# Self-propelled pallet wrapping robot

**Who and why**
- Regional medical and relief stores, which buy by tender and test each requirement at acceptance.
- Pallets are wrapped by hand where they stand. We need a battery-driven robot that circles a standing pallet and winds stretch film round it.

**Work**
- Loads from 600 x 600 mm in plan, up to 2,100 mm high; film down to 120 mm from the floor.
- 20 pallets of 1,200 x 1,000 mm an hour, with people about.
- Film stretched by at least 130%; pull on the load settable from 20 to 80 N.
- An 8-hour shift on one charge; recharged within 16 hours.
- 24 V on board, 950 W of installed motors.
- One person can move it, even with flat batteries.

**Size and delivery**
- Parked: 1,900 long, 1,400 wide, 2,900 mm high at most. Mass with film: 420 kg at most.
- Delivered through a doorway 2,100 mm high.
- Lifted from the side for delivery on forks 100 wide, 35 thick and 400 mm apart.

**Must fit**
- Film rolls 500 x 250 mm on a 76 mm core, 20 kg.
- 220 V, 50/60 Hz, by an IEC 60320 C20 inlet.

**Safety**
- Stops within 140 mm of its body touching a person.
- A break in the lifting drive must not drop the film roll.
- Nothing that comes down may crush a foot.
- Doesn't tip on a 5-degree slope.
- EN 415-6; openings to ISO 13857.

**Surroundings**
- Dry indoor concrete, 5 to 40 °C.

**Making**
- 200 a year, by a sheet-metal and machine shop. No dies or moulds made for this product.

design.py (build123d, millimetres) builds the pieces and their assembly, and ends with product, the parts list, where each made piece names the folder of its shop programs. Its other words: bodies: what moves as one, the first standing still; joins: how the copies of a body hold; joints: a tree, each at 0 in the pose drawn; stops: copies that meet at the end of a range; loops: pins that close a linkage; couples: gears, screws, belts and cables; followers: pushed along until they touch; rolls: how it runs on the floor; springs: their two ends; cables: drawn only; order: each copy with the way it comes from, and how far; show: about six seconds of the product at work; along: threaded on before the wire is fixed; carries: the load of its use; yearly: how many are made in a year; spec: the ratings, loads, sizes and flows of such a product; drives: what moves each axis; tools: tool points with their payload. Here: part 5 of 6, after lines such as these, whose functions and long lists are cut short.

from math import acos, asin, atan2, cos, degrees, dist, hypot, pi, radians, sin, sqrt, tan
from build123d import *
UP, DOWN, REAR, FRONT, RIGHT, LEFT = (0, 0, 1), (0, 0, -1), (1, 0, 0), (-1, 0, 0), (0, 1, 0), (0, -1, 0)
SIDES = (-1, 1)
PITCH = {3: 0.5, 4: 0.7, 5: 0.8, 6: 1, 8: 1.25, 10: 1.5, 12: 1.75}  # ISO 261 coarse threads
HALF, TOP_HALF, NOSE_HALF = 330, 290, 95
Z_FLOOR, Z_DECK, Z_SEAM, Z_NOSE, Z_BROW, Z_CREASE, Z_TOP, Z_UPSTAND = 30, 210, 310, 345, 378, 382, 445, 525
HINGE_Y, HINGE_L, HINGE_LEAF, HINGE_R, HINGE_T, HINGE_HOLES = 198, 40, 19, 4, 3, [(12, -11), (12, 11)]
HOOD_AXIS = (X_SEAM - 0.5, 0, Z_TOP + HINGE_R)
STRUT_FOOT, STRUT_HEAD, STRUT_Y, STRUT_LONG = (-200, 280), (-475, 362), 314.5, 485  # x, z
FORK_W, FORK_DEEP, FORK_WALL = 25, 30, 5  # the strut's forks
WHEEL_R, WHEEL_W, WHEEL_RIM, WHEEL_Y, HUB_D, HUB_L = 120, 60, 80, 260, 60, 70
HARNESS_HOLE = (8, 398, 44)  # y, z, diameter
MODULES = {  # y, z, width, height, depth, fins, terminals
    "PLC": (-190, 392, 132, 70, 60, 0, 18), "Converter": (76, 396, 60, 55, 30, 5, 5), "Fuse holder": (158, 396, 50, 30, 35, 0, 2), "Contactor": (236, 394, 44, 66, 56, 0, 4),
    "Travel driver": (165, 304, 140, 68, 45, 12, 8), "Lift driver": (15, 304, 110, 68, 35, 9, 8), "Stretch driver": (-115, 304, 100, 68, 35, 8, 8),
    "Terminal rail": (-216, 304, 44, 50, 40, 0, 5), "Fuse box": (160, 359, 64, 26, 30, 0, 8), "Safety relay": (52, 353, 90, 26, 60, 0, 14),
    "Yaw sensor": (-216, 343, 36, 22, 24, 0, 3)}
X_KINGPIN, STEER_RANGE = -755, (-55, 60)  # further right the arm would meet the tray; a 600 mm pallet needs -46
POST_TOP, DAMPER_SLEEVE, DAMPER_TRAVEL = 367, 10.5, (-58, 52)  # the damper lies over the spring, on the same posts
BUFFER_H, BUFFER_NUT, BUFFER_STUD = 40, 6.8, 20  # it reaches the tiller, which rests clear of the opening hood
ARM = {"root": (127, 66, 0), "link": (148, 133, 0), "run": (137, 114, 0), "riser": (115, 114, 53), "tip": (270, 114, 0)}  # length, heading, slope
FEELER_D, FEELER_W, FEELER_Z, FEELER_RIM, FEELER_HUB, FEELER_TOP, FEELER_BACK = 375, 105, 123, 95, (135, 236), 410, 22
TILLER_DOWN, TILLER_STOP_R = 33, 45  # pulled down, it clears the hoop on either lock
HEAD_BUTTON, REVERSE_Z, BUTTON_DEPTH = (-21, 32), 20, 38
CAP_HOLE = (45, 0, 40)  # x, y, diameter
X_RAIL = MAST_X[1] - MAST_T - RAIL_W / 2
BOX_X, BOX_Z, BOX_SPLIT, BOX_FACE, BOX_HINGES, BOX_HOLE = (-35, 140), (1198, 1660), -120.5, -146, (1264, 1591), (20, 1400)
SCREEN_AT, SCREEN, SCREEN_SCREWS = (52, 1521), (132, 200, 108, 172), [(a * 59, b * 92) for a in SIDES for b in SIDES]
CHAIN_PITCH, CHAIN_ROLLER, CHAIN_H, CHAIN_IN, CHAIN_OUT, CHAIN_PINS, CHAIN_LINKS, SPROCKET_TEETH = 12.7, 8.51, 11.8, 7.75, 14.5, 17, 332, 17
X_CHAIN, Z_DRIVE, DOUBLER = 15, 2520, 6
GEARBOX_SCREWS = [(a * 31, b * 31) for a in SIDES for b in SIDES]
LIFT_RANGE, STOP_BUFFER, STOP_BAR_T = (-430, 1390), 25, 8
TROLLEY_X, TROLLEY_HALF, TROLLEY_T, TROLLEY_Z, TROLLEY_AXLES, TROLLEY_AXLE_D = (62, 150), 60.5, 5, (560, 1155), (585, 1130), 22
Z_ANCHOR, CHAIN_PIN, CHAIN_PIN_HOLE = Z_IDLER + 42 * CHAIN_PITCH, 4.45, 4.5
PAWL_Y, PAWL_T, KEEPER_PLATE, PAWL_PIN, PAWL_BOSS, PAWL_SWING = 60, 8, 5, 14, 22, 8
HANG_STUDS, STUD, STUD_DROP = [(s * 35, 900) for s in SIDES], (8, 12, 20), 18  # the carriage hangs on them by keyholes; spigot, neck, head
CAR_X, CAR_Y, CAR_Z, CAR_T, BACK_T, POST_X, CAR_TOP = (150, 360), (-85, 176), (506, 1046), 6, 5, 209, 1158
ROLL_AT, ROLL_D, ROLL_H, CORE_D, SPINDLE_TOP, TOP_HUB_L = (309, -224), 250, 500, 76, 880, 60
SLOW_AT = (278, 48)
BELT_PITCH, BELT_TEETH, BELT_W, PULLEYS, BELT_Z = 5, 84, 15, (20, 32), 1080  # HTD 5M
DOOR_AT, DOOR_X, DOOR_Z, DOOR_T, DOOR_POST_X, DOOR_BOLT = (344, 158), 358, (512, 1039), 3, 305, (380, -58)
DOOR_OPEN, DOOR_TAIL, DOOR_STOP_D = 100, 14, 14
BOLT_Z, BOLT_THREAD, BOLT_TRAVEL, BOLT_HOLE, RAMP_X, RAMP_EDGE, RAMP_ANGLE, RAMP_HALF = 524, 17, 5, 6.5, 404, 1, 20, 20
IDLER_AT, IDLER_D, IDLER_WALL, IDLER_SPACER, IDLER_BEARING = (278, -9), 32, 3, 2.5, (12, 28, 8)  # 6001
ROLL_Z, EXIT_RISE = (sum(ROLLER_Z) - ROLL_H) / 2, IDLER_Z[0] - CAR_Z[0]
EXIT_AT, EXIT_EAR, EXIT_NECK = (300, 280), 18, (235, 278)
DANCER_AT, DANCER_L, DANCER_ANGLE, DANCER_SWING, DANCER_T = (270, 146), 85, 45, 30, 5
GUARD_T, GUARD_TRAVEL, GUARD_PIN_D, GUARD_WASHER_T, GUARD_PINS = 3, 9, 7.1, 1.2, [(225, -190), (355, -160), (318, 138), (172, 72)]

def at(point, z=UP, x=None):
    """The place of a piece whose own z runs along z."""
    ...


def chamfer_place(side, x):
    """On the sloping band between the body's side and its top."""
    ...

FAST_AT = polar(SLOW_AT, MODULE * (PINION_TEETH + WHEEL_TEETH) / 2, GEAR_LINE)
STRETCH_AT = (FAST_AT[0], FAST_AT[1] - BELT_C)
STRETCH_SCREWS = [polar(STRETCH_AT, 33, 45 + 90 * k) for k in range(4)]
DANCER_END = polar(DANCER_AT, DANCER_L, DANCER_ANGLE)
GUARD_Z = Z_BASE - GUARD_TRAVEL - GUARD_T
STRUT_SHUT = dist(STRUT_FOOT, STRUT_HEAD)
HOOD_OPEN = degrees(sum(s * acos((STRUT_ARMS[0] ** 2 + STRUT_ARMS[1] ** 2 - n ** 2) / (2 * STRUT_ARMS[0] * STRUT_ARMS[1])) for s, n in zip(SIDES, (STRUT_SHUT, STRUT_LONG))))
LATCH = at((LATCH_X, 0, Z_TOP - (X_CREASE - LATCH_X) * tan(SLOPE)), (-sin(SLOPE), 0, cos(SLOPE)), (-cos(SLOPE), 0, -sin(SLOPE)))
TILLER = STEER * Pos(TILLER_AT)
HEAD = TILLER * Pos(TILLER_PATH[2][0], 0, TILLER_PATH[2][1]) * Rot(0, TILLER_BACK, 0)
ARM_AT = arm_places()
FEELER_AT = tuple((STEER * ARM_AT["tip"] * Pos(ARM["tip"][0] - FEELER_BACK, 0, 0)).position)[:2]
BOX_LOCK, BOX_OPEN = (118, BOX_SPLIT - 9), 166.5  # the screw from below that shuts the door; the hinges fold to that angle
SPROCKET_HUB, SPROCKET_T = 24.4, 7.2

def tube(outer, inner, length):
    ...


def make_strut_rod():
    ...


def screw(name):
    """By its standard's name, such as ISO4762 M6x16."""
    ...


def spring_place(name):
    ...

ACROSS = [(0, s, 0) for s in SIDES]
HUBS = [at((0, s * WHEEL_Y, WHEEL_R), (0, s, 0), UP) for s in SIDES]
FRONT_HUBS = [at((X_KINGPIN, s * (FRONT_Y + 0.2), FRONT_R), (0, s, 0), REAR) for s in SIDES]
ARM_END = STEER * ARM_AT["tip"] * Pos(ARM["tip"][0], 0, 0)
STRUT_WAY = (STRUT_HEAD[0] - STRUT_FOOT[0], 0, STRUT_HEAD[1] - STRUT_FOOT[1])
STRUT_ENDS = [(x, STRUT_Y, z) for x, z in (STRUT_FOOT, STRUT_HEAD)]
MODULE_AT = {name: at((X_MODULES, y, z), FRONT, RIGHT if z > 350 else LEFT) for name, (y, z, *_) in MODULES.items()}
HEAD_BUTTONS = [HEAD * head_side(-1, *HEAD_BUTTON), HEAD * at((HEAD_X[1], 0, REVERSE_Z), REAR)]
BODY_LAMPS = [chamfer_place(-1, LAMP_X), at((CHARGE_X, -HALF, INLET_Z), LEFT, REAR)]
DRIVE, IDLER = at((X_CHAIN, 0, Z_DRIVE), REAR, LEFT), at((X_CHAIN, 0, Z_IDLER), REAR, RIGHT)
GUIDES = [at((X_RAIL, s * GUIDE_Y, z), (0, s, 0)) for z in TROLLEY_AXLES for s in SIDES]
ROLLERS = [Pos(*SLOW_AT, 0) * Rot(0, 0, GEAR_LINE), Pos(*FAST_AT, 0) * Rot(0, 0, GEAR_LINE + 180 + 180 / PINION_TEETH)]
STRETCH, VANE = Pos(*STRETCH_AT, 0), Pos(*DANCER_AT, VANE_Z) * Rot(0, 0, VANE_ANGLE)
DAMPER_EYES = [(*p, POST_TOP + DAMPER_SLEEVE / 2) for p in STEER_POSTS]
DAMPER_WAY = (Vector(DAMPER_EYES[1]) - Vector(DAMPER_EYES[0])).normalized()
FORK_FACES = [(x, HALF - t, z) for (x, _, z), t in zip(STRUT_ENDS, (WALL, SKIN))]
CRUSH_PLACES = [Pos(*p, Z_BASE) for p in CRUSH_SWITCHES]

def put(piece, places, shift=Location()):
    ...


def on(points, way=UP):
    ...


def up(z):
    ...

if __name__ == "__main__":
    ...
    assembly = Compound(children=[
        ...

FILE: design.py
        at(STRUT_ENDS[1], RIGHT, -Vector(STRUT_WAY)) * make_strut_rod(),  # Strut rod-1
        *put(tube(10, 8.2, FORK_W - 2 * FORK_WALL), on(FORK_FACES, LEFT), up(FORK_WALL)),  # Strut sleeve
        *put(screw("ISO7380 M8x35"), on([(x, HALF, z) for x, _, z in STRUT_ENDS], RIGHT)),  # Strut screw
    ])


GREY, RED, ZINC = "#45484a paint", "#b3301c paint", "zinc steel"
S235, S355, DC01, ACETAL = "mild steel S235", "structural steel S355", "steel DC01", "acetal (POM)"


def made(material, finish, *names):
    return {name: {"folder": name.lower().replace(" ", "_"), "material": material, "finish": finish} for name in names}


def sold(name, material, finish, grams, *threads, **more):
    return {"bought": name, "material": material, "finish": finish, "grams": grams, **({"threads": list(threads)} if threads else {}), **more}


def thread(male, d, start, end, pitch=None):
    return {"male": male, "d": d, "pitch": pitch or PITCH[d], "from": start, "to": end}


def each(name, last, first=1):
    return [f"{name}-{k}" for k in range(first, last + 1)]


def nth(k, *names):
    return [f"{name}-{k}" for name in names]


def one(*names):
    return nth(1, *names)


def joined(kind, piece, *others):
    return [[piece, other, kind] for other in others]


def hinge(name, on_body, point, axis, **more):
    return {"name": name, "type": "hinge", "on": on_body, "moves": name, "at": tuple(point), "axis": tuple(axis), **more}


def slide(name, on_body, point, axis, travel, **more):
    return {"name": name, "type": "slide", "on": on_body, "moves": name, "at": tuple(point), "axis": tuple(axis), "range": travel, **more}


def step(copies, way=None, travel=60, **more):
    return {"put": [copies] if isinstance(copies, str) else copies, **({"from": tuple(way), "travel": travel} if way else {}), **more}


def group(name, *steps):
    return {"group": name, "steps": list(steps)}


def aim(place, local=UP):
    """A direction of a placed piece."""
    return tuple((place * Pos(local)).position - place.position)


PANEL_THREAD = thread(True, 22, (0, 0, 0), (0, 0, -14), 1.5)
SENSOR_THREAD = thread(True, 12, (0, 0, 0), (0, 0, 38), 1)
TRANSAXLE = "transaxle with DC motor 24 V 400 W 2700 rpm, 30:1, with differential, Hall sensors and 5 N m spring brake with release lever, cable ear and lever switch, 2 NC"
LIFT_MOTOR = "worm gear motor size 040, 60:1, 24 V 350 W 1500 rpm, with Hall encoder and 2 N m spring brake"
STRETCH_MOTOR = "planetary gear motor 80 mm, 5:1, 24 V 200 W 3000 rpm"
STRUT = "gas spring with eyes 8/18, stroke 200, length 485, 200 N"
DAMPER = "hydraulic damper with eyes 8/18, stroke 110, length 383, 6 N s/mm inward and free outward"
LATCH_UNIT, HINGE_UNIT, LIGHT_UNIT = "quarter-turn latch M16 with sprung cross-bar stud", "butt hinge 40 x 38", "LED signal light bar 24 V 3 W"
CRUSH_UNIT = "sprung plunger switch M12, 2 NC with positive opening, 10 travel, 24 V"
BRIGHT = ("Hub screw", "Washer screw", "Deck hinge screw", "Hinge screw", "Panel screw")
# Screws on turning or sliding parts, on the bumper's cams and the kingpin's nut are set with thread locker
SCREWS = {
    "ISO4762 M10x55": ["Axle screw"], "ISO4762 M12x35": ["Idler screw"], "ISO4762 M8x20": ["Post screw", "Hanging screw", "Gearbox screw"],
    "ISO4762 M8x16": ["Gear screw", "Strap screw", "Flange screw"], "ISO4762 M6x20": ["Plate screw"], "ISO4762 M6x16": ["Hoop screw", "Sprocket screw", "Motor screw"],
    "ISO4762 M6x12": ["Lug screw", "Housing screw"], "ISO4762 M6x6": ["Dancer stop"], "ISO4762 M5x12": ["Pulley screw", "Stay screw"],
    "ISO4762 M8x45": ["Jack screw"], "ISO4762 M4x10": ["Strip screw"], "ISO4762 M4x8": ["Bracket screw"], "ISO4762 M4x6": ["Charger screw", "Module screw", "Earth screw"],
    "ISO4762 M3x16": ["Eye screw", "Board screw"], "ISO4762 M3x6": ["Screen screw"], "ISO7380 M8x35": ["Strut screw"], "ISO7380 M8x16": ["Washer screw", "Tension screw"],
    "ISO7380 M8x25": ["Damper screw"], "ISO7380 M5x6": ["Entry screw"], "DIN6799 3.2": ["Anchor clip"],
    "ISO7380 M6x12": ["Idler axle screw", "Cam screw"], "ISO7380 M6x10": ["Chain guard screw", "Cover screw", "Lower housing screw"], "ISO7380 M5x10": ["Top box screw"],
    "ISO7380 M5x8": ["Tab screw", "Door lock screw", "Box screw", "Guard screw", "Outlet screw"], "ISO7380 M4x10": ["Limit screw", "Deck hinge screw", "Isolator screw"],
    "ISO7380 M4x8": ["Panel screw", "Hinge screw", "Cable end screw", "Way screw"],
    "ISO10642 M8x25": ["Hub screw", "Spindle screw"], "ISO10642 M8x20": ["Arm screw", "Lower post screw"], "ISO10642 M6x16": ["Exit axle screw"],
    "ISO10642 M5x12": ["Pad screw"], "ISO4026 M8x20": ["Height screw"], "ISO4026 M6x16": ["Collar screw"], "ISO2338 8x20": ["Mast dowel"], "ISO4032 M8": ["Buffer nut"],
    "ISO4026 M4x25": ["Vane screw"], "ISO4017 M10x20": ["Mast bolt"], "ISO4017 M12x35": ["Fold bolt"], "ISO7040 M12": ["Fold nut"], "ISO4035 M20x1.5": ["Kingpin nut"],
    "CLINCH M3": ["Eye nut"], "CLINCH M4": ["Hinge nut", "Mast nut"], "CLINCH M5": ["Box nut"], "CLINCH M6": ["Plate nut", "Cover nut"], "STANDOFF M5x18": ["Guard pin"],
    "ISO7089 M20": ["Kingpin washer"], "DIN6799 12": ["Tiller clip", "Pawl clip"], "BEARING 6201": ["Guide outer ring", "Guide inner ring"],
    "BEARING 6204": ["Roller outer ring", "Roller inner ring"], "BEARING 6001": ["Idler outer ring", "Idler inner ring"]}

PIECES = {
    **made(S235, GREY, "Tray", "Front wall", "Bulkhead", "Nose deck", "Left band", "Right band", "Fork channel", "Lifting pocket", "Rear deck", "Mast cheek", "Axle cheek", "Rear plate", "Axle saddle",
           "Stub rail", "Stop bar", "Deck lug", "Steering stop", "Anchor foot", "Anchor post", "Battery post", "Hoop bracket", "Switch bracket", "Latch keeper", "Strut fork", "Battery corner",
           "Tiller tube", "Tiller boss", "Tiller hook", "Grip bar", "Cover tab", "Mast", "Mast rail", "Mast foot", "Mast cap", "Mast lug", "Motor plate", "Cover bar",
           "Trolley", "Trolley axle", "Stop pad", "Hanging stud", "Box catch", "Guard post", "Side web", "Hoop stop", "Cable pad", "Cable angle", "Pawl post"),
    **made(S355, GREY, "Tiller plate", "Chain anchor", "Anchor arm", "Anchor web", "Pawl pin", "Catch rack"), **made(S355, RED, "Arm foot"),
    **made(S355, ZINC, "Pawl", "Chain keeper"), **made(DC01, ZINC, "Entry guard", "Outlet guard"),
    **made(DC01, GREY, "Hood", "Left cover", "Right cover", "Way cover", "Top box", "Control box", "Control door", "Tiller head", "Tiller cap", "Chain guard", "Upper guard"),
    **made(S235, RED, "Left cheek", "Right cheek", "Steering top", "Steering front", "Buffer shelf", "Cross pin", "Front axle", "Kingpin", "Arm root", "Arm link", "Arm run",
           "Arm riser", "Arm tip", "Arm end", "Carriage base", "Carriage back", "Top lug", "Top plate", "Threading door", "Door stop", "Plunger lug", "Dancer post", "Door lip"),
    **made(DC01, RED, "Red panel", "Carriage cover", "Crush guard"),
    **made(S235, ZINC, "Kingpin housing", "Hub cap", "Kingpin spacer", "Steering lever", "Lever post", "Axle washer", "Feeler pin", "Feeler collar", "Nut plate", "Idler carrier", "Idler post",
           "Electrical plate", "Roller tube", "Lower journal", "Upper journal", "Door post", "Idler axle", "Idler spacer", "Dancer shaft", "Dancer arm", "Dancer vane", "Sensor bracket",
           "Exit axle", "Exit spacer", "Spindle", "Battery strap", "Bumper cam", "Jack lug", "Pawl boss", "Pawl hook"),
    **made("steel C45", ZINC, "Tiller pin", "Pinion"),
    **made("aluminium 6061-T6", "aluminium", "Bearing housing", "Lower housing", "Idler roller", "Reel tube"),
    **made(ACETAL, "white plastic", "Guide wheel", "Guide pad", "Gear wheel", "Door washer"),
    **made("PA6", "white plastic", "Lower hub", "Upper hub"),
    **made("TPU", "#8a8c8c plastic", "Roller sleeve"),
    **made("spring steel", "#e8841a paint", "Hoop"),
    **made("spring steel", "steel", "Steering spring", "Tiller spring", "Dancer spring", "Pawl spring"),
    **made("FR4", "green plastic", "Relay board"),
    **{name: {"bought": standard, **({"finish": ZINC} if name in BRIGHT else {})} for standard, names in SCREWS.items() for name in names},
    "Transaxle": sold(TRANSAXLE, "aluminium", "aluminium", 14000),
    "Parking brake": sold(TRANSAXLE, "steel", "black paint", 1400),
    "Half shaft": sold(TRANSAXLE, "steel", "steel", 580, thread(False, 8, (0, 0, HUB_L - 0.5), (0, 0, HUB_L - 22))),
    "Wheel key": sold("parallel key DIN 6885 A 8 x 7 x 50", "steel", "steel", 21),
    "Sprocket key": sold("parallel key DIN 6885 A 6 x 6 x 22", "steel", "steel", 6),
    "Roller key": sold("parallel key DIN 6885 A 6 x 6 x 40", "steel", "steel", 11),
    "Pulley key": sold("parallel key DIN 6885 A 5 x 5 x 20", "steel", "steel", 4),
    "Rear wheel": sold("drive wheel 240 x 60, keyed bore 25, 350 kg", "cast iron", "black paint", 3900),
    "Rear tyre": sold("drive wheel 240 x 60, keyed bore 25, 350 kg", "rubber", "black rubber", 1700),
    "Front wheel": sold("solid wheel 180 x 45, bore 20, ball bearings, 200 kg", "aluminium", "black paint", 1050),
    "Front tyre": sold("solid wheel 180 x 45, bore 20, ball bearings, 200 kg", "rubber", "black rubber", 500),
    "Feeler wheel": sold("foam-filled wheel 375 x 105, bore 20, ball bearings", "PP", "black plastic", 950),
    "Feeler tyre": sold("foam-filled wheel 375 x 105, bore 20, ball bearings", "rubber", "#262827 rubber", 2300),
    "Kingpin outer ring": sold("ball bearing 6206-2RS, 30 x 62 x 16", "bearing steel 100Cr6", "steel", 130),
    "Kingpin inner ring": sold("ball bearing 6206-2RS, 30 x 62 x 16", "bearing steel 100Cr6", "steel", 70),
    "Tiller buffer": sold("polyurethane buffer 30 x 40, M8 x 20 stud", "rubber", "#e0b030 rubber", 45, thread(True, 8, (0, 0, 0), (0, 0, -BUFFER_STUD))),
    "Lift buffer": sold("rubber buffer 30 x 25, M8 x 10 stud", "rubber", "black rubber", 33, thread(True, 8, (0, 0, 0), (0, 0, -10))),
    "Tiller bush": sold("flanged composite bush 16 x 18 x 12", "bronze", "bronze", 6),
    "Dancer bush": sold("flanged composite bush 12 x 14 x 7", "bronze", "bronze", 3),
    "Grip": sold("rubber handle grip for 16 mm tube, 116 long", "rubber", "black rubber", 22),
    "Drive button": sold("push button 22 mm, momentary, 2 NO, 24 V", "PA6", "white plastic", 30, PANEL_THREAD),
    "Green button": sold("push button 22 mm, momentary, 1 NO, 24 V", "PA6", "#3aa53a plastic", 30, PANEL_THREAD),
    "Yellow button": sold("push button 22 mm, momentary, 1 NO, 24 V", "PA6", "#e6d830 plastic", 30, PANEL_THREAD),
    "Key switch": sold("key switch 22 mm, 2 positions, 1 NO, 24 V", "zinc", "chrome", 60, PANEL_THREAD),
    "Stop button": sold("emergency stop button 22 mm, twist release, 2 NC", "PA6", "#e02828 plastic", 60, PANEL_THREAD),
    "White lamp": sold("signal lamp 22 mm, LED, 24 V 0.5 W", "PC", "white plastic", 18, PANEL_THREAD),
    "Charge lamp": sold("signal lamp 22 mm with oval bezel, LED, 24 V 0.5 W", "PC", "black plastic", 18, PANEL_THREAD),
    "Carriage plug": sold("keyed latching circular connector 22 mm, 19 poles, 15 A", "PA6", "black plastic", 55, PANEL_THREAD),
    "Panel nut": sold("panel nut M22 x 1.5", "PA6", "black plastic", 3, thread(False, 22, (0, 0, 0), (0, 0, 5), 1.5)),
    "Touch screen": sold("7 inch touch panel 24 V 6 W", "ABS", "#1a1b1b plastic", 560, *[thread(False, 3, (u, v, 0), (u, v, 6)) for u, v in SCREEN_SCREWS]),
    "Bumper switch": sold("roller plunger switch, panel mount M12, 2 NC with positive opening at 1.5, 5.5 travel, 24 V 3 A", "PA6", "blue plastic", 60, thread(True, 12, (0, 0, 16), (0, 0, 38), 1)),
    "Limit switch": sold("inductive limit switch, shielded block 12 x 32, 24 V, 6 mm", "PBT", "yellow plastic", 45, *[thread(False, 4, (0, s * 9, 0), (0, s * 9, 10)) for s in SIDES]),
    "Dancer sensor": sold("analogue inductive sensor M12, 24 V, 0 to 10 V", "brass", "nickel", 25, SENSOR_THREAD),
    "Guard switch": sold("inductive safety switch M12, 24 V, 4 mm, 2 self-testing outputs", "brass", "nickel", 25, SENSOR_THREAD),
    "Corner switch": sold("inductive switch M12, 24 V, 4 mm", "brass", "nickel", 25, SENSOR_THREAD),
    "Crush switch": sold(CRUSH_UNIT, "zinc", "nickel", 45, thread(True, 12, (0, 0, 0), (0, 0, 16), 1)),
    "Crush plunger": sold(CRUSH_UNIT, "steel", "steel", 5),
    **{f"{name} nut": sold("lock nut M12 x 1, 17 across flats", "brass", "nickel", 4, thread(False, 12, (0, 0, 0), (0, 0, 4), 1)) for name in ("Sensor", "Switch")},
    **{f"{name} nut": sold("weld nut DIN 929 M8", "steel", GREY, 5, thread(False, 8, (0, 0, 0), (0, 0, 6.5))) for name in ("Fork", "Hanging")},
    "Photo eye": sold("diffuse photoelectric sensor 24 V, 2 m", "ABS", "black plastic", 25),
    "Light bar": sold(LIGHT_UNIT, "PC", "#eef05a plastic", 90),
    "Light end": sold(LIGHT_UNIT, "PA6", "black plastic", 3),
    "Lift gearmotor": sold(LIFT_MOTOR, "aluminium", "aluminium", 6800, *[thread(False, 8, (0, y, z), (-10, y, z)) for y, z in GEARBOX_SCREWS]),
    "Lift shaft": sold(LIFT_MOTOR, "steel", "steel", 280, thread(False, 6, (0, 0, SPROCKET_T / 2 - 0.5), (0, 0, -15))),
    "Drive sprocket": sold("sprocket 08B-1, 17 teeth, bore 18, keyway 6", "steel C45", "steel", 400),
    "Idler sprocket": sold("idler sprocket 08B-1, 17 teeth, with sealed ball bearing, bore 12", "steel C45", "steel", 200),
    "Idler race": sold("idler sprocket 08B-1, 17 teeth, with sealed ball bearing, bore 12", "steel", "steel", 35),
    "Chain": sold(f"roller chain 08B-1, simplex, {CHAIN_LINKS} pitches", "steel", "grey steel", 2900),
    "Anchor pin": sold("hardened connecting pin 4.45 x 34 for 08B-1, headed and grooved", "steel", "steel", 5),
    "Tension nut": sold("slot nut M8 for a 10 mm slot", "steel", ZINC, 9, thread(False, 8, (0, 0, -6), (0, 0, 6))),
    "Cable chain end": sold("end link of a cable chain 24 x 19, bend radius 28, 1320 long, with strain relief", "PA6", "black plastic", 8),
    "Release knob": sold("Bowden cable 600 long with turn-to-lock pull knob, panel mount M22", "PA6", "black plastic", 90, PANEL_THREAD),
    "Isolator": sold("battery isolator switch, 2 poles, 48 V 125 A, lockable, with covered studs", "PA6", "#c02020 plastic", 240),
    "Yaw sensor": sold("yaw rate sensor 24 V 0.5 W, 150 degrees a second, 0 to 10 V", "ABS", "black plastic", 35),
    "Sprocket washer": sold("large washer 6.4 x 28 x 2", "steel", ZINC, 9),
    "Gear washer": sold("large washer 8.4 x 30 x 2.5", "steel", ZINC, 13),
    "Pulley washer": sold("large washer 5.3 x 20 x 1.5", "steel", ZINC, 3),
    "Stretch motor": sold(STRETCH_MOTOR, "steel", "black paint", 3900, *[thread(False, 6, (*p, 0), (*p, -12)) for p in [(x - STRETCH_AT[0], y - STRETCH_AT[1]) for x, y in STRETCH_SCREWS]]),
    "Stretch shaft": sold(STRETCH_MOTOR, "steel", "steel", 100, thread(False, 5, (0, 0, BELT_Z + 9.5 - CAR_Z[1]), (0, 0, BELT_Z - 2.5 - CAR_Z[1]))),
    "Motor pulley": sold("timing pulley HTD 5M, 20 teeth, bore 14, keyway 5", "aluminium", "aluminium", 35),
    "Roller pulley": sold("timing pulley HTD 5M, 32 teeth, bore 20, keyway 6", "aluminium", "aluminium", 95),
    "Belt": sold("timing belt HTD 5M, 15 wide, 420 long, 84 teeth", "rubber", "black rubber", 22, flexible=True),
    "Plunger body": sold("index plunger M10x1, pin 5, travel 5", "steel", ZINC, 12, thread(True, 10, (0, 0, 0), (0, 0, -BOLT_THREAD), 1)),
    "Plunger pin": sold("index plunger M10x1, pin 5, travel 5", "steel", "black plastic", 10),
    "Guard washer": sold("large washer 5.3 x 15 x 1.2", "steel", ZINC, 1.5),
    "Film roll": sold("stretch film roll 500 x 250 on a 76 core", "LDPE", "#ececec plastic", 20000, prop=True),
    "Charger": sold("sealed battery charger IP65 with fixed leads, 220 V 50/60 Hz in, 24 V 12 A out, fused, with drive inhibit contact", "aluminium", "aluminium", 1500),
    "Mains inlet": sold("mains inlet IEC 60320 C20 with flap and potted leads, snap-in, 250 V 16 A", "PA6", "white plastic", 35),
    "Battery gauge": sold("battery gauge 24 V, snap-in", "ABS", "#cfd0d0 plastic", 45),
    "Handle": sold("recessed handle 115 x 60, snap-in", "ABS", "#e4e4e0 plastic", 35),
    "Battery": sold("sealed front-terminal lead-acid battery 12 V 110 Ah, with pole caps", "ABS", "#303234 plastic", 34000),
    "Battery foam": sold("self-adhesive foam strip 40 x 10, 220 long", "foam", "black rubber", 11),
    "PLC": sold("PLC 24 V 8 W, 18 inputs, 12 outputs, 3 analogue", "ABS", "light grey plastic", 450),
    "Converter": sold("isolated DC converter 18 to 36 V in, 24 V 3 A out, with remote on/off", "aluminium", "aluminium", 180),
    "Fuse holder": sold("fuse holder with 63 A strip fuse, 48 V", "PA6", "black plastic", 70),
    "Fuse box": sold("blade fuse box, 4 separate ways, 15, 5, 25 and 15 A, 32 V", "PA6", "black plastic", 60),
    "Contactor": sold("DC contactor 100 A with mirror contact, coil 24 V 8 W", "PA6", "black plastic", 420),
    "Travel driver": sold("DC motor driver 24 V, 25 A, 70 A peak, with a safe enable input each way and brake release contact", "aluminium", "blue paint", 600),
    "Lift driver": sold("DC motor driver 24 V, 20 A, 45 A peak, with a safe enable input each way and brake output", "aluminium", "blue paint", 380),
    "Stretch driver": sold("DC motor driver 24 V, 12 A, 30 A peak, with safe enable input", "aluminium", "blue paint", 320),
    "Safety relay": sold("configurable safety relay 24 V 4 W, 8 two-channel inputs, monitored reset and feedback, 6 safe outputs 2 A", "PA6", "yellow plastic", 160),
    "Terminal rail": sold("terminal block, 5 ways, 100 A", "PA6", "grey plastic", 110),
    "Terminal strip": sold("terminal strip, 10 double-deck ways, 10 A", "PA6", "grey plastic", 70),
    "Earth washer": sold("toothed lock washer DIN 6798 A 4.3", "steel", ZINC, 0.4),
    "Earth lug": sold("crimp ring lug M4, 2.5 mm2, for the earth wire", "copper", "tin", 1.5),
    "Stay nut": sold("weld nut DIN 929 M5", "steel", GREY, 1.5, thread(False, 5, (0, 0, 0), (0, 0, 4))),
    "Strut sleeve": sold("spacer sleeve 10 x 8.2 x 15", "steel", ZINC, 3),
    **{f"{name} grommet": sold(f"snap-in cable grommet for a {d} mm hole", "rubber", "black rubber", grams) for name, d, grams in (("Harness", HARNESS_HOLE[2], 4.5), ("Mast", 30, 1.6), ("Lead", 16, 0.9))},
    "Cap plug": sold(f"snap-in blind grommet for a {CAP_HOLE[2]} mm hole", "rubber", "black rubber", 4),
    "Plate spacer": sold("aluminium spacer 12 x 6.4 x 8", "aluminium", "aluminium", 2),
    "Board spacer": sold("nylon spacer 6 x 3.2 x 8", "PA6", "white plastic", 0.2),
    "Fixed leaf": sold(HINGE_UNIT, "zinc", GREY, 18),
    "Moving leaf": sold(HINGE_UNIT, "zinc", "chrome", 14),
    "Latch barrel": sold(LATCH_UNIT, "zinc", "black paint", 20, thread(True, 16, (0, 0, 0), (0, 0, -19), 1)),
    "Latch stud": sold(LATCH_UNIT, "steel", "black paint", 18),
    "Latch nut": sold("weld nut M16 x 1", "steel", ZINC, 4, thread(False, 16, (0, 0, 0), (0, 0, 4), 1)),
    "Strut tube": sold(STRUT, "steel", "black paint", 190),
    "Strut rod": sold(STRUT, "steel", "chrome", 110),
    "Damper tube": sold(DAMPER, "steel", "black paint", 210),
    "Damper rod": sold(DAMPER, "steel", "chrome", 80),
    "Damper sleeve": sold("spacer sleeve 10 x 8.2 x 10.5", "steel", ZINC, 2),
}

BODIES = {
    "frame": ["Tray-1"],
    **{name: nth(k, "Half shaft", "Wheel key", "Rear wheel", "Rear tyre", "Hub cap", "Hub screw") for k, name in enumerate(("left wheel", "right wheel"), 1)},
    "steering": [*one("Kingpin", "Kingpin spacer", "Kingpin washer", "Steering lever", "Lever post", "Kingpin nut", "Left cheek", "Right cheek", "Steering top", "Steering front",
                      "Buffer shelf", "Front axle", "Tiller buffer", "Buffer nut", "Arm foot", "Arm root", "Arm link", "Arm run", "Arm riser", "Arm tip", "Arm end", "Height screw",
                      "Tiller pin", "Tiller clip"), *nth(2, "Damper sleeve", "Damper screw"),
                 *each("Kingpin inner ring", 2), *each("Cross pin", 2), *each("Axle washer", 2), *each("Washer screw", 2), *each("Arm screw", 3)],
    "feeler height": [*one("Feeler pin", "Feeler collar", "Collar screw"), *nth(3, "Axle washer", "Washer screw")],
    **{name: nth(k, "Front wheel", "Front tyre") for k, name in enumerate(("left front wheel", "right front wheel"), 1)},
    "feeler": one("Feeler wheel", "Feeler tyre"),
    "tiller": [*one("Tiller tube", "Tiller boss", "Tiller hook", "Tiller head", "Tiller cap", "Grip bar", "Lead grommet"),
               *[c for name in ("Tiller plate", "Tiller bush", "Grip", "Drive button", "Panel nut", "Cover tab", "Tab screw") for c in each(name, 2)]],
    "hood": [*one("Hood", "Latch barrel", "Latch nut"), *nth(2, "Strut fork", "Fork nut", "Strut screw", "Strut sleeve"), *each("Handle", 2), *each("Moving leaf", 2), *each("Hinge screw", 4), *each("Hinge nut", 4)],
    "control door": [*one("Control door", "Touch screen", "Key switch", "Stop button", "White lamp"), *each("Green button", 2), *each("Yellow button", 2), *each("Screen screw", 4),
                     *each("Panel nut", 9, 3), *each("Moving leaf", 4, 3), *each("Hinge screw", 8, 5), *each("Hinge nut", 8, 5)],
    "door screw": ["Door lock screw-1"],
    "hood latch": ["Latch stud-1"], "strut": ["Strut tube-1"], "strut rod": ["Strut rod-1"], "damper": ["Damper tube-1"], "damper rod": ["Damper rod-1"],
    "pawl": one("Pawl", "Chain keeper", "Pawl boss", "Pawl hook", "Anchor pin", "Anchor clip"),
    "lift sprocket": one("Lift shaft", "Sprocket key", "Drive sprocket", "Sprocket washer", "Sprocket screw"), "idler sprocket": ["Idler sprocket-1"],
    "lift": [*one("Trolley", "Chain anchor", "Anchor arm", "Anchor web", "Pawl pin", "Pawl post", "Pawl clip", "Pawl spring", "Cable angle", "Entry guard", "Outlet guard", "Exit spacer"),
             "Cable chain end-2", *each("Cable end screw", 4, 3), *each("Entry screw", 4), *each("Outlet screw", 4),
             *one("Carriage base", "Carriage back", "Top plate", "Carriage plug", "Stretch motor", "Belt", "Door post", "Post screw", "Lower post screw",
                  "Dancer post", "Sensor bracket", "Dancer sensor", "Guard switch", "Carriage cover", "Photo eye", "Spindle", "Spindle screw", "Dancer spring", "Exit axle", "Exit axle screw"),
             *[c for name in ("Trolley axle", "Stop pad", "Hanging stud", "Eye nut", "Door washer", "Door stop", "Dancer bush", "Dancer stop", "Bracket screw", "Crush switch",
                              "Eye screw", "Lower housing", "Bearing housing") for c in each(name, 2)],
             *each("Top lug", 3), *each("Lug screw", 3), "Idler axle screw-5", *each("Idler inner ring", 6, 5),
             *[c for name in ("Guide inner ring", "Guide pad", "Pad screw", "Hanging screw", "Hanging nut", "Roller outer ring", "Motor screw", "Sensor nut") for c in each(name, 4)],
             *each("Lower housing screw", 6), *each("Housing screw", 6), *each("Cover tab", 5, 3), *each("Tab screw", 5, 3), "Lead grommet-2", "Panel nut-12", "Axle washer-4", "Washer screw-4"],
    **{f"guide wheel {k}": nth(k, "Guide wheel", "Guide outer ring") for k in range(1, 5)},
    **{name: [*nth(k, "Roller tube", "Roller sleeve", "Lower journal", "Upper journal", "Roller key", "Gear washer", "Gear screw", "Roller inner ring"), f"Roller inner ring-{k + 2}", *wheels]
       for k, name, wheels in ((1, "slow roller", ["Gear wheel-1"]), (2, "fast roller", one("Pinion", "Roller pulley")))},
    "stretch motor": one("Stretch shaft", "Pulley key", "Motor pulley", "Pulley washer", "Pulley screw"),
    "door": [*one("Threading door", "Door lip", "Plunger lug", "Plunger body", "Idler axle", "Idler spacer"), *each("Idler inner ring", 2), *each("Idler axle screw", 2)],
    "door bolt": ["Plunger pin-1"],
    "dancer": [*one("Dancer shaft", "Dancer vane", "Vane screw"), *each("Dancer arm", 2), *nth(2, "Dancer post", "Idler axle", "Idler spacer"), *each("Idler inner ring", 4, 3), *each("Idler axle screw", 4, 3)],
    **{f"{name} roller": [f"Idler roller-{k}", *each("Idler outer ring", 2 * k, 2 * k - 1)] for k, name in enumerate(("entry", "dancer", "exit"), 1)},
    "film roll": one("Lower hub", "Reel tube", "Upper hub", "Film roll"),
    "crush guard": ["Crush guard-1", *[c for name in ("Guard pin", "Guard washer", "Guard screw") for c in each(name, 4)]],
    **{f"crush plunger {k}": [f"Crush plunger-{k}"] for k in (1, 2)},
}

# Welds are MIG, stitched on sheet; weld nuts are projection-welded.
# For shipping, with the carriage off and its four bolts out, the mast is lowered forward on a hoist about the two fold bolts; it is listed as fixed
JOINS = [
    *joined("weld", "Tray-1", *one("Front wall", "Bulkhead", "Left band", "Right band"), *each("Battery post", 2), *each("Battery corner", 4), *each("Hoop bracket", 2), *each("Side web", 2)),
    *joined("weld", "Front wall-1", *each("Hoop stop", 2), *each("Switch bracket", 2)),
    *joined("weld", "Nose deck-1", *one("Front wall", "Left band", "Right band", "Fork channel"), *each("Steering stop", 2)),
    *joined("weld", "Left band-1", *one("Right band", "Bulkhead", "Latch keeper", "Lifting pocket")), *joined("weld", "Right band-1", *one("Bulkhead", "Strut fork", "Lifting pocket")),
    *joined("weld", "Anchor foot-1", *one("Fork channel", "Anchor post")), *[[f"Strut fork-{k}", f"Fork nut-{k}", "weld"] for k in (1, 2)],
    *joined("weld", "Bulkhead-1", *each("Mast cheek", 2), *each("Axle cheek", 2), *each("Side web", 2), *one("Lifting pocket", "Rear deck")), *joined("press", "Rear deck-1", *each("Mast dowel", 2)),
    *joined("weld", "Rear deck-1", *each("Mast cheek", 2), *each("Axle cheek", 2), *each("Deck lug", 2)), *joined("weld", "Stop bar-1", *each("Mast cheek", 2)),
    *[[f"{a}-{k}", f"{b}-{k}", "weld"] for k in (1, 2) for a, b in (("Mast cheek", "Stub rail"), ("Axle cheek", "Axle saddle"), ("Axle cheek", "Rear plate"), ("Mast cheek", "Rear plate"))],
    *[join for k in (1, 2) for join in joined("press", f"Roller tube-{k}", *nth(k, "Lower journal", "Upper journal"))],

    *[join for sheet, nuts in (("Bulkhead-1", each("Plate nut", 4)), ("Rear plate-1", each("Cover nut", 2)), ("Rear plate-2", each("Cover nut", 4, 3)),
                               ("Mast-1", each("Mast nut", 8) + each("Box nut", 4)), ("Hood-1", each("Hinge nut", 4)), ("Control door-1", each("Hinge nut", 8, 5)),
                               ("Control box-1", each("Hinge nut", 12, 9)), ("Carriage cover-1", each("Eye nut", 2)),
                               ("Crush guard-1", each("Guard pin", 4))) for join in joined("press", sheet, *nuts)],
    *joined("weld", "Steering top-1", *one("Left cheek", "Right cheek", "Kingpin", "Steering front")), ["Steering front-1", "Buffer shelf-1", "weld"],
    *[j for cheek in one("Left cheek", "Right cheek") for j in joined("weld", cheek, "Front axle-1", *each("Cross pin", 2))], ["Steering lever-1", "Lever post-1", "weld"],
    *[[f"Arm {a}-1", f"Arm {b}-1", "weld"] for a, b in zip(["foot", *ARM], [*ARM, "end"])],
    *[j for side in each("Tiller plate", 2) for j in joined("weld", side, *one("Tiller tube", "Tiller boss", "Tiller hook"))],
    *joined("weld", "Tiller head-1", *one("Tiller tube", "Grip bar"), *each("Cover tab", 2)),
    *joined("press", "Tiller boss-1", *each("Tiller bush", 2)), *joined("press", "Grip bar-1", *each("Grip", 2)),
    *joined("press", "Kingpin housing-1", *each("Kingpin outer ring", 2)),
    *joined("weld", "Mast-1", *one("Mast foot", "Mast cap", "Motor plate", "Catch rack", "Cable pad"), *each("Mast rail", 2), *each("Mast lug", 2), *each("Cover bar", 2), *each("Guard post", 4), "Stop bar-2"),
    ["Left cover-1", "Stay nut-1", "weld"], ["Right cover-1", "Stay nut-2", "weld"], ["Bulkhead-1", "Harness grommet-1", "snap"], *joined("snap", "Mast-1", *each("Mast grommet", 2)),
    ["Tiller head-1", "Lead grommet-1", "snap"], ["Top plate-1", "Lead grommet-2", "snap"], ["Mast cap-1", "Cap plug-1", "snap"], ["Battery strap-1", "Battery foam-1", "glue"],
    *joined("glue", "Light bar-1", *one("Mast", "Light end")), *joined("weld", "Idler carrier-1", *one("Idler post", "Jack lug")), ["Control box-1", "Box catch-1", "weld"],
    *joined("weld", "Trolley-1", *one("Anchor arm", "Anchor web", "Cable angle"), *each("Trolley axle", 2), *each("Stop pad", 2), *each("Hanging nut", 4), *each("Hanging stud", 2)),
    *joined("weld", "Chain anchor-1", *one("Anchor arm", "Pawl pin", "Pawl post")), ["Anchor arm-1", "Anchor web-1", "weld"],
    *[join for cheek in one("Pawl", "Chain keeper") for join in joined("weld", cheek, *one("Pawl boss", "Pawl hook"))],
    *joined("weld", "Carriage base-1", *each("Door stop", 2)), *joined("weld", "Threading door-1", *one("Plunger lug", "Door lip")), *[[f"Guide wheel-{k}", f"Guide outer ring-{k}", "press"] for k in range(1, 5)],
    *joined("weld", "Carriage back-1", "Carriage base-1", *each("Top lug", 3)), *joined("weld", "Top plate-1", "Dancer post-1", *each("Cover tab", 5, 3)),
    *[[f"Lower housing-{k}", f"Roller outer ring-{k}", "press"] for k in (1, 2)],
    *[[f"{journal}-{k}", f"Roller inner ring-{k + first}", "press"] for k in (1, 2) for journal, first in (("Lower journal", 0), ("Upper journal", 2))],
    *[[f"Roller tube-{k}", f"Roller sleeve-{k}", "glue"] for k in (1, 2)],
    *[[f"Idler roller-{(k + 1) // 2}", f"Idler outer ring-{k}", "press"] for k in range(1, 7)],
    *joined("weld", "Dancer shaft-1", *each("Dancer arm", 2)), ["Dancer vane-1", "Dancer post-2", "weld"],
    ["Carriage base-1", "Dancer bush-1", "press"], ["Top plate-1", "Dancer bush-2", "press"],
    ["Film roll-1", "Lower hub-1", "rests"], *[[battery, "Tray-1", "rests"] for battery in each("Battery", 2)], *joined("glue", "Reel tube-1", *one("Lower hub", "Upper hub")),
    *joined("weld", "Hood-1", "Strut fork-2", "Latch nut-1"), *joined("snap", "Hood-1", *each("Handle", 2)), ["Left cover-1", "Battery gauge-1", "snap"], ["Left band-1", "Mains inlet-1", "snap"],
]

JOINTS = [
    *[hinge(name, "frame", hub.position, LEFT) for name, hub in zip(("left wheel", "right wheel"), HUBS)],
    hinge("steering", "frame", (X_KINGPIN, 0, Z_DECK), UP, range=STEER_RANGE, holds_by="load"),
    hinge("damper", "frame", DAMPER_EYES[0], UP), slide("damper rod", "damper", DAMPER_EYES[1], DAMPER_WAY, DAMPER_TRAVEL),
    *[hinge(name, "steering", hub.position, LEFT) for name, hub in zip(("left front wheel", "right front wheel"), FRONT_HUBS)],
    slide("feeler height", "steering", (*FEELER_AT, FEELER_HUB[1]), DOWN, (0, 100), holds_by=one("Height screw", "Feeler pin"), comes_out=True),
    hinge("feeler", "feeler height", (*FEELER_AT, FEELER_Z + FEELER_W / 2), UP),
    hinge("tiller", "steering", TILLER.position, LEFT, range=(0, TILLER_DOWN), holds_by="hand"),
    hinge("hood", "frame", HOOD_AXIS, RIGHT, range=(0, HOOD_OPEN), after={"hood latch": 90}),
    hinge("hood latch", "hood", LATCH.position, aim(LATCH), range=(0, 90), holds_by=one("Latch barrel", "Latch stud")),
    hinge("strut", "frame", STRUT_ENDS[0], RIGHT), slide("strut rod", "strut", STRUT_ENDS[1], Vector(STRUT_WAY).normalized(), (0, STRUT_LONG - STRUT_SHUT)),
    {**hinge("door screw", "frame", (*BOX_LOCK, BOX_Z[0]), DOWN, range=(0, 3960), comes_out=True), "type": "screw", "pitch": PITCH[5]},
    hinge("control door", "frame", (BOX_X[0] - HINGE_R, BOX_SPLIT, BOX_HINGES[0]), DOWN, range=(0, BOX_OPEN), after={"door screw": 3960}, holds_by="hand"),
    slide("lift", "frame", (X_RAIL, 0, TROLLEY_AXLES[0]), UP, LIFT_RANGE),
    hinge("pawl", "lift", (X_CHAIN, PAWL_Y, Z_ANCHOR), REAR, range=(0, PAWL_SWING), holds_by="load"),
    hinge("lift sprocket", "frame", DRIVE.position, REAR), hinge("idler sprocket", "frame", IDLER.position, REAR),
    *[hinge(f"guide wheel {k}", "lift", place.position, RIGHT) for k, place in enumerate(GUIDES, 1)],
    hinge("fast roller", "lift", (*FAST_AT, ROLL_Z), DOWN), hinge("slow roller", "lift", (*SLOW_AT, ROLL_Z), DOWN), hinge("stretch motor", "lift", (*STRETCH_AT, BELT_Z), DOWN),
    hinge("door", "lift", (*DOOR_AT, ROLL_Z), UP, range=(0, DOOR_OPEN), after={"door bolt": BOLT_TRAVEL}, holds_by="hand"), slide("door bolt", "door", (*DOOR_BOLT, ROLL_Z), UP, (0, BOLT_TRAVEL)),
    hinge("entry roller", "door", (*IDLER_AT, ROLL_Z), DOWN), hinge("exit roller", "lift", (*EXIT_AT, ROLL_Z), DOWN),
    hinge("dancer", "lift", (*DANCER_AT, ROLL_Z), UP, range=(0, DANCER_SWING)), hinge("dancer roller", "dancer", (*DANCER_END, ROLL_Z), UP),
    hinge("film roll", "lift", (*ROLL_AT, ROLL_Z), DOWN), slide("crush guard", "lift", (*SLOW_AT, GUARD_Z), UP, (0, GUARD_TRAVEL), holds_by="load"),
    *[slide(f"crush plunger {k}", "lift", place.position, UP, (0, GUARD_TRAVEL)) for k, place in enumerate(CRUSH_PLACES, 1)],
]


def under_keeper(copies, lift):
    return step(copies, path=[(0, 0, lift), (90, 0, 0), (0, 0, 200)])


def idler_steps(k, axle):
    low, high = 2 * k - 1, 2 * k
    return group(f"idler {k}", step(f"Idler roller-{k}"), step(nth(low, "Idler outer ring", "Idler inner ring"), DOWN), step(axle, UP, 550),
                 step(nth(high, "Idler outer ring", "Idler inner ring"), UP), step(f"Idler spacer-{k}" if k < 3 else "Exit spacer-1", DOWN))


def wheel_steps(k):
    out = ACROSS[k - 1]
    return [step(f"Wheel key-{k}", UP, 10), step(nth(k, "Rear wheel", "Rear tyre"), out, 100), step(f"Hub cap-{k}", out), step(f"Hub screw-{k}", out)]


def switch_steps(k):
    return [group(f"switch {k}", step(f"Bumper switch-{k}"), step(f"Switch nut-{k}", DOWN)), step(f"@switch {k}", UP, 200),
            step(f"Switch nut-{k + 2}", path=[(0, 0, -32), (-60, 0, 0)])]


def guide_steps(k):
    out = ACROSS[(k - 1) % 2]
    return [group(f"guide {k}", step(f"Guide wheel-{k}"), step(nth(k, "Guide outer ring", "Guide inner ring"), out)), step(f"@guide {k}", out), step(f"Guide pad-{k}", out), step(f"Pad screw-{k}", out)]


def housing_steps(k):
    housing, screws, n = ("Lower housing", "Lower housing screw", k) if k < 3 else ("Bearing housing", "Housing screw", k - 2)
    return [group(f"housing {k}", step(f"{housing}-{n}"), step(nth(k, "Roller outer ring", "Roller inner ring"), UP if k < 3 else DOWN)),
            step(f"@housing {k}", UP, 80), step(each(screws, 3 * n, 3 * n - 2), UP)]


def crush_steps(k):
    return [group(f"crush switch {k}", step(nth(k, "Crush switch", "Crush plunger")), step(f"Sensor nut-{k + 2}", DOWN)), step(f"@crush switch {k}", UP)]


def guard_screw_steps(name, away):
    return [step(each(name, last, last - 1), path=[(0, 0, rise), away]) for last, rise in ((2, 25), (4, -25))]


def roller_steps(k):
    return [group(f"roller {k}", step(f"Roller tube-{k}"), step(f"Lower journal-{k}", DOWN), step(f"Upper journal-{k}", UP), step(f"Roller sleeve-{k}", DOWN, 560)), step(f"@roller {k}", UP, 600)]


CHASSIS = [
    step("Tray-1"), step(each("Battery post", 2), UP, 300), step(each("Battery corner", 4), UP, 200), step(each("Hoop bracket", 2), UP, 200),
    group("front wall", step("Front wall-1"), step(each("Hoop stop", 2) + each("Switch bracket", 2), REAR)), step("@front wall", UP, 200),
    group("bulkhead", step("Bulkhead-1"), step(each("Plate nut", 4), REAR)), step("@bulkhead", UP, 200), step(each("Side web", 2), UP, 420),
    step("Nose deck-1", FRONT), step(each("Steering stop", 2), DOWN), step("Fork channel-1", UP), step("Anchor foot-1", UP), step("Anchor post-1", UP),
    step("Lifting pocket-1", UP, 250), step("Left band-1", UP, 250), step("Right band-1", UP, 250), step("Latch keeper-1", UP), step("Strut fork-1", UP, 200), step("Fork nut-1", LEFT),
    *[s for k in (1, 2) for s in (group(f"mast cheek {k}", step(f"Mast cheek-{k}"), step(f"Stub rail-{k}", ACROSS[2 - k])), step(f"@mast cheek {k}", REAR))],
    step("Stop bar-1", REAR), step(each("Axle cheek", 2), REAR), step(each("Axle saddle", 2), DOWN), step("Rear deck-1", UP), step(each("Deck lug", 2), UP), step(each("Mast dowel", 2), UP),
    *[s for k in (1, 2) for s in (group(f"rear plate {k}", step(f"Rear plate-{k}"), step(each("Cover nut", 2 * k, 2 * k - 1), FRONT)), step(f"@rear plate {k}", REAR))]]
STEERING = group(
    "steering bracket", step("Steering top-1"), step("Kingpin-1", UP), step("Steering front-1", DOWN), step("Left cheek-1", LEFT), step("Right cheek-1", RIGHT), step("Buffer shelf-1", FRONT),
    step("Front axle-1", LEFT, 200), step(each("Cross pin", 2), LEFT, 110), step("Buffer nut-1", FRONT), step("Tiller buffer-1", FRONT),
    step("Tiller spring-1", aim(spring_place("tiller")), 200))
FEELER_ARM = group("feeler arm", step("Arm foot-1"), *[step(f"Arm {name}-1", aim(ARM_AT[name], REAR)) for name in ARM], step("Arm end-1", aim(ARM_END, REAR)))
TILLER_GROUP = group(
    "tiller", step("Tiller tube-1"), step("Tiller plate-1", LEFT), step("Tiller plate-2", RIGHT), step("Tiller boss-1", LEFT, 100), step("Tiller hook-1", LEFT),
    step("Tiller head-1", aim(HEAD)), step(each("Cover tab", 2), aim(HEAD, REAR)), step("Grip bar-1", LEFT, 300), step("Lead grommet-1", path=[aim(HEAD, (0, 0, 12)), aim(HEAD, (80, 0, 0))]),
    step("Tiller bush-1", LEFT), step("Tiller bush-2", RIGHT),
    step("Drive button-1", aim(HEAD_BUTTONS[0])), step("Panel nut-1", path=[aim(HEAD_BUTTONS[0], (0, 0, 1.5 - BUTTON_DEPTH)), aim(HEAD, (0, 0, 80))]),
    group("tiller cap", step("Tiller cap-1"), step("Drive button-2", aim(HEAD, REAR)), step("Panel nut-2", aim(HEAD, FRONT))), step("@tiller cap", aim(HEAD, REAR), 90),
    step(each("Tab screw", 2), aim(HEAD, REAR)), step("Grip-1", LEFT, 130), step("Grip-2", RIGHT, 130))
MAST_GROUP = group(
    "mast", step("Mast-1"), step(each("Mast nut", 6), path=[(20, 0, 0), (0, 0, 1400)]), step(each("Mast nut", 8, 7) + each("Box nut", 4), path=[(0, 90, 0), (160, 0, 0)]),
    step("Catch rack-1", UP, 2100), step("Cable pad-1", path=[(10, 0, 0), (0, 30, 0), (150, 0, 0)]),
    step(each("Mast rail", 2), UP, 2200), step("Stop bar-2", UP), step("Mast cap-1", UP), step("Mast foot-1", DOWN), step("Mast lug-1", LEFT), step("Mast lug-2", RIGHT),
    step("Motor plate-1", FRONT), step(each("Cover bar", 2), FRONT), step(each("Guard post", 4), REAR, 160), step("Mast grommet-1", FRONT), step("Cap plug-1", UP),
    step("Lift buffer-2", path=[(0, 0, -20), (100, 0, 0)]),
    step(each("Limit switch", 2), path=[(0, -50, 0), (150, 0, 0)]), step(each("Limit screw", 4), RIGHT),
    step("Cable chain end-1", path=[(10, 0, 0), (0, 30, 0), (150, 0, 0)]), step(each("Cable end screw", 2), path=[(20, 0, 0), (0, 30, 0), (150, 0, 0)]),
    group("trolley", step("Trolley-1"), step(each("Hanging nut", 4), FRONT, 100), step(each("Trolley axle", 2), LEFT, 200), step(each("Stop pad", 2), FRONT), step(each("Hanging stud", 2), REAR),
          group("anchor", step("Chain anchor-1"), step("Pawl pin-1", FRONT), step("Pawl post-1", FRONT), step("Anchor arm-1", REAR), step("Anchor web-1", LEFT)), step("@anchor", FRONT, 80),
          step("Cable angle-1", FRONT), step("Cable chain end-2", FRONT), step(each("Cable end screw", 4, 3), FRONT),
          group("pawl", step("Pawl boss-1"), step("Pawl-1", REAR), step("Chain keeper-1", FRONT), step("Pawl hook-1", FRONT)), step("@pawl", FRONT), step("Pawl clip-1", DOWN),
          step("Pawl spring-1", RIGHT), *[s for k in range(1, 5) for s in guide_steps(k)]), step("@trolley", DOWN, 750),
    group("lift drive", step(one("Lift gearmotor", "Lift shaft")), step("Sprocket key-1", LEFT, 10)), step("@lift drive", FRONT, 80), step(each("Gearbox screw", 4), REAR, 180),
    step("Drive sprocket-1", REAR, 160), step("Sprocket washer-1", REAR, 130), step("Sprocket screw-1", REAR, 130),
    group("tensioner", step("Idler carrier-1"), step(one("Idler post", "Jack lug"), REAR)), step("@tensioner", path=[(20, 0, 0), (0, 0, -10), (160, 0, 0)]),
    step(each("Tension nut", 2), REAR, 180), step(each("Tension screw", 2), FRONT), step("Jack screw-1", DOWN),
    step(one("Idler sprocket", "Idler race"), REAR, 160), step("Idler screw-1", REAR, 180), step("Chain-1", in_place="threaded"),
    step("Anchor pin-1", REAR, 170), step("Anchor clip-1", path=[(0, -25, 0), (180, 0, 0)]), step("Chain guard-1", DOWN, 1100), step("Upper guard-1", REAR, 150),
    step(each("Chain guard screw", 4), REAR, 130), step(one("Light bar", "Light end"), LEFT))
CARRIAGE = group(
    "carriage", step("Carriage base-1"), step("Carriage back-1", UP), step(each("Top lug", 3), UP), step(each("Door stop", 2), UP), step("Carriage plug-1", FRONT), step("Panel nut-12", REAR),
    step("Dancer bush-1", UP, 600), *crush_steps(1), *crush_steps(2), *housing_steps(1), *housing_steps(2), *roller_steps(1), *roller_steps(2),
    group("dancer", step("Dancer shaft-1"), step("Dancer arm-1", DOWN), step("Dancer arm-2", UP), idler_steps(2, "Idler axle-2"), step("@idler 2", RIGHT), step("Idler axle screw-3", DOWN),
          step("Idler axle screw-4", UP)),
    step("@dancer", UP, 600), idler_steps(3, "Exit axle-1"), step("@idler 3", UP), step("Exit axle screw-1", DOWN),
    group("top plate", step("Top plate-1"), step("Dancer post-1", UP), step(each("Cover tab", 5, 3), UP), step("Dancer bush-2", DOWN), step("Lead grommet-2", UP),
          step(one("Stretch motor", "Stretch shaft"), DOWN), step(each("Motor screw", 4), UP)),
    step("@top plate", UP, 260), step(each("Lug screw", 3), UP), step("Idler axle screw-5", UP),
    step("Outlet guard-1", path=[(0, 22, 0), (-200, 0, 0)]), *guard_screw_steps("Outlet screw", (-100, 30, 0)),
    *housing_steps(3), *housing_steps(4), *[step(f"Roller key-{k}", aim(place, REAR), 8) for k, place in enumerate(ROLLERS, 1)], step("Pulley key-1", REAR, 8),
    step(one("Roller pulley", "Motor pulley"), UP), step("Belt-1", in_place="wound"), step("Pulley washer-1", UP), step("Pulley screw-1", UP),
    step(each("Dancer stop", 2), UP), group("vane", step("Dancer vane-1"), step("Dancer post-2", UP)), step("@vane", UP), step("Vane screw-1", aim(VANE, RIGHT), 100),
    step("Dancer spring-1", UP), step("Sensor bracket-1", UP), step(each("Bracket screw", 2), UP), step(one("Dancer sensor", "Guard switch"), UP), step(each("Sensor nut", 2), UP, 45),
    step("Gear wheel-1", UP), step("Pinion-1", UP), step(each("Gear washer", 2), UP), step(each("Gear screw", 2), UP),
    step("Spindle-1", UP), step("Spindle screw-1", DOWN), group("reel", step("Reel tube-1"), step("Lower hub-1", DOWN), step("Upper hub-1", UP)),
    step("@reel", UP, 400), step("Axle washer-4", UP), step("Washer screw-4", UP))
CARRIAGE_GUARDS = [
    group("crush guard", step("Crush guard-1"), step(each("Guard pin", 4), DOWN)), step("@crush guard", DOWN),
    *[step(f"Guard {name}-{k}", path=[(0, 0, 25), *way]) for name in ("washer", "screw")
      for k, way in enumerate(([(-100, 0, 0)], [(100, 0, 0)], [(100, 0, 0)], [(0, -90, 0), (70, 0, 0), (0, -100, 0), (-120, -30, 0)]), 1)],
    step("Entry guard-1", path=[(0, -82, 0), (0, 0, 600)]), *guard_screw_steps("Entry screw", (160, -60, 0)),
    group("door", step("Threading door-1"), step("Plunger lug-1", REAR), step("Door lip-1", FRONT), idler_steps(1, "Idler axle-1"), step("@idler 1", FRONT), step("Idler axle screw-1", DOWN),
          step("Idler axle screw-2", UP), step("Door post-1", UP, 560), step("Door washer-1", DOWN), step("Door washer-2", UP)),
    step("@door", REAR, 160), step("Lower post screw-1", DOWN), step("Post screw-1", UP), step(one("Plunger body", "Plunger pin"), UP),
    group("carriage cover", step("Carriage cover-1"), step(each("Eye nut", 2), path=[(0, -20, 0), (0, 0, -90)]), step("Photo eye-1", RIGHT), step(each("Eye screw", 2), RIGHT)), step("@carriage cover", UP, 110),
    step(each("Tab screw", 4, 3), REAR), step("Tab screw-5", RIGHT)]
CONTROL_DOOR = group(
    "control door", step("Control door-1"), step(each("Hinge nut", 8, 5), path=[(15, 0, 0), (0, 40, 0)]),
    step([*one("Touch screen", "Key switch", "Stop button", "White lamp"), *each("Green button", 2), *each("Yellow button", 2)], LEFT),
    step(each("Screen screw", 4), RIGHT), step(each("Panel nut", 9, 3), RIGHT))
ELECTRICS = group(
    "electrics", step("Electrical plate-1"), step(one(*MODULES), FRONT, 80), step(each("Module screw", 2 * len(MODULES)), FRONT, 80), step(each("Board spacer", 4), FRONT, 80),
    step("Relay board-1", FRONT, 80), step(each("Board screw", 4), FRONT, 80))
HOOD_GROUP = group(
    "hood", step("Hood-1"), step(each("Hinge nut", 4), DOWN, 160), step("Strut fork-2", LEFT), step("Fork nut-2", LEFT), *[step(f"Handle-{k}", aim(chamfer_place(s, 0))) for k, s in enumerate(SIDES, 1)],
    step("Latch nut-1", aim(LATCH, DOWN)))

ORDER = [
    *CHASSIS, step("Lift buffer-1", path=[(0, 0, 20), (100, 0, 0)]),
    step([*one("Transaxle", "Parking brake"), *each("Half shaft", 2)], DOWN, 300), step(each("Axle screw", 4), DOWN), *wheel_steps(1), *wheel_steps(2),
    group("kingpin bearing", step("Kingpin housing-1"), step(one("Kingpin outer ring", "Kingpin inner ring"), DOWN), step("Kingpin spacer-1", UP, 80),
          step(nth(2, "Kingpin outer ring", "Kingpin inner ring"), UP)), under_keeper("@kingpin bearing", 56), step(each("Flange screw", 4), UP, 160),
    step("Corner switch-1", UP, 160), step("Sensor nut-5", UP, 160),
    STEERING, step("@steering bracket", DOWN, 300), under_keeper("Kingpin washer-1", 30), group("lever", step("Steering lever-1"), step("Lever post-1", UP)), under_keeper("@lever", 26),
    under_keeper("Kingpin nut-1", 18), step("Steering spring-1", UP),
    group("damper", step(one("Damper tube", "Damper rod")), step(each("Damper sleeve", 2), UP)), step("@damper", UP), step(each("Damper screw", 2), UP), FEELER_ARM, step("@feeler arm", FRONT, 200), step(each("Arm screw", 3), RIGHT),
    *[s for k, out in enumerate(ACROSS, 1) for s in (step(nth(k, "Front wheel", "Front tyre"), path=[[50 * v for v in out], (0, 0, -200)]), step(f"Axle washer-{k}", out), step(f"Washer screw-{k}", out))],
    group("feeler", step("Feeler pin-1"), step("Axle washer-3", DOWN), step("Washer screw-3", DOWN), step(one("Feeler wheel", "Feeler tyre"), UP, 300), step("Feeler collar-1", UP, 200),
          step("Collar screw-1", REAR)),
    step("@feeler", DOWN, 200), step("Height screw-1", aim(ARM_END, REAR)), TILLER_GROUP, step("@tiller", FRONT, 150), step("Tiller pin-1", LEFT, 120), step("Tiller clip-1", DOWN),
    *switch_steps(1), *switch_steps(2), group("hoop", step("Hoop-1"), step(each("Bumper cam", 2), UP), step("Cam screw-1", LEFT), step("Cam screw-2", RIGHT)),
    step("@hoop", FRONT, 200), step(each("Nut plate", 2), path=[(-30, 0, 0), (0, 0, 300)]),
    step(each("Hoop screw", 2), RIGHT), step(each("Hoop screw", 4, 3), LEFT),
    MAST_GROUP, step("@mast", UP, 100), step("Fold bolt-1", LEFT), step("Fold bolt-2", RIGHT), step("Fold nut-1", RIGHT, 30), step("Fold nut-2", LEFT, 30), step(each("Mast bolt", 4), UP),
    CARRIAGE, step("@carriage", path=[(0, 0, STUD_DROP), (60, 0, 0)]), step(each("Hanging screw", 4), REAR, 240), *CARRIAGE_GUARDS,
    step("Top box-1", FRONT, 130), step(each("Top box screw", 2), LEFT), step(each("Top box screw", 4, 3), RIGHT), step("Red panel-1", FRONT), step(each("Panel screw", 6), FRONT),
    group("control box", step("Control box-1"), step("Box catch-1", LEFT), step(each("Hinge nut", 12, 9), path=[(15, 0, 0), (0, -40, 0)])), step("@control box", LEFT), step(each("Box screw", 4), LEFT),
    step("Mast grommet-2", LEFT), step("Terminal strip-1", LEFT), step(each("Strip screw", 2), LEFT), CONTROL_DOOR, step("@control door", LEFT),
    step([*each("Fixed leaf", 4, 3), *each("Moving leaf", 4, 3)], FRONT), step(each("Hinge screw", 12, 5), FRONT), step("Door lock screw-1", DOWN),
    step("Charger-1", UP, 450), step(each("Charger screw", 2), UP, 450), *[step(f"Earth {name}-1", UP, 400) for name in ("washer", "lug", "screw")],
    step(one("Mains inlet", "Charge lamp"), LEFT), step("Panel nut-11", RIGHT, 40), step("Isolator-1", RIGHT), step(each("Isolator screw", 4), RIGHT),
    ELECTRICS, step(each("Plate spacer", 4), FRONT), step("@electrics", UP, 200), step(each("Plate screw", 4), FRONT), step("Harness grommet-1", FRONT, 90),
    step(each("Battery", 2), UP, 450),
    group("strap", step("Battery strap-1"), step("Battery foam-1", DOWN)), step("@strap", UP, 200), step(each("Strap screw", 2), UP, 200),
    group("left cover", step("Left cover-1"), step("Stay nut-1", REAR), step(["Battery gauge-1", "White lamp-2"], aim(BODY_LAMPS[0])), step("Panel nut-10", aim(BODY_LAMPS[0], DOWN)),
          step("Release knob-1", REAR), step("Panel nut-13", FRONT)),
    step("@left cover", LEFT, 220), group("right cover", step("Right cover-1"), step("Stay nut-2", REAR)), step("@right cover", RIGHT, 220),
    step(each("Cover screw", 4), REAR, 20), step(each("Stay screw", 2), FRONT),
    step("Way cover-1", LEFT), step("Way cover-2", RIGHT), step(each("Way screw", 2), LEFT), step(each("Way screw", 4, 3), RIGHT),
    group("gas spring", step(one("Strut tube", "Strut rod")), step(each("Strut sleeve", 2), RIGHT)), step("@gas spring", UP, 200),
    step("Strut screw-1", RIGHT), HOOD_GROUP, step("@hood", UP, 160), step("Strut screw-2", RIGHT),
    step([*each("Fixed leaf", 2), *each("Moving leaf", 2)], UP), step([*each("Deck hinge screw", 4), *each("Hinge screw", 4)], UP),
    step(one("Latch barrel", "Latch stud"), aim(LATCH), turn={"at": tuple(LATCH.position), "axis": aim(LATCH), "angle": 90}), step("Film roll-1", UP, 650),
]


def lead(d, colour, *route):
    """A cable through the corners of its way; a name changes the body that carries it."""
    body, corners = "frame", []
    for item in route:
        if isinstance(item, str):
            body = item
        else:
            corners.append((body, Vector(item)))
    through = []
    for (body, a), (next_body, b) in zip(corners, corners[1:]):
        way, back = (b - a).normalized(), min(4 * d, (b - a).length / 2)
        start, end = a + way * back * bool(through), b - way * back * (b is not corners[-1][1])
        through += [[body, tuple(start), tuple(way)]] + [[next_body, tuple(end), tuple(way)]] * ((end - start).length > 1)
    return {"d": d, "finish": f"{colour} rubber", "through": through}


def local(place, *points):
    return [tuple((place * Pos(point)).position) for point in points]


def screw_terminal(place, sizes, k, out):
    width, height, depth, _, count = sizes
    u = width * ((k + 0.5) / count - 0.5)
    return local(place, (u, height / 2 - 6, depth - 8), (u, height / 2 - 6, out))


def term(name, k, out=100):
    """A module's terminal, and the corner in front of it."""
    return screw_terminal(MODULE_AT[name], MODULES[name][2:], k, out)
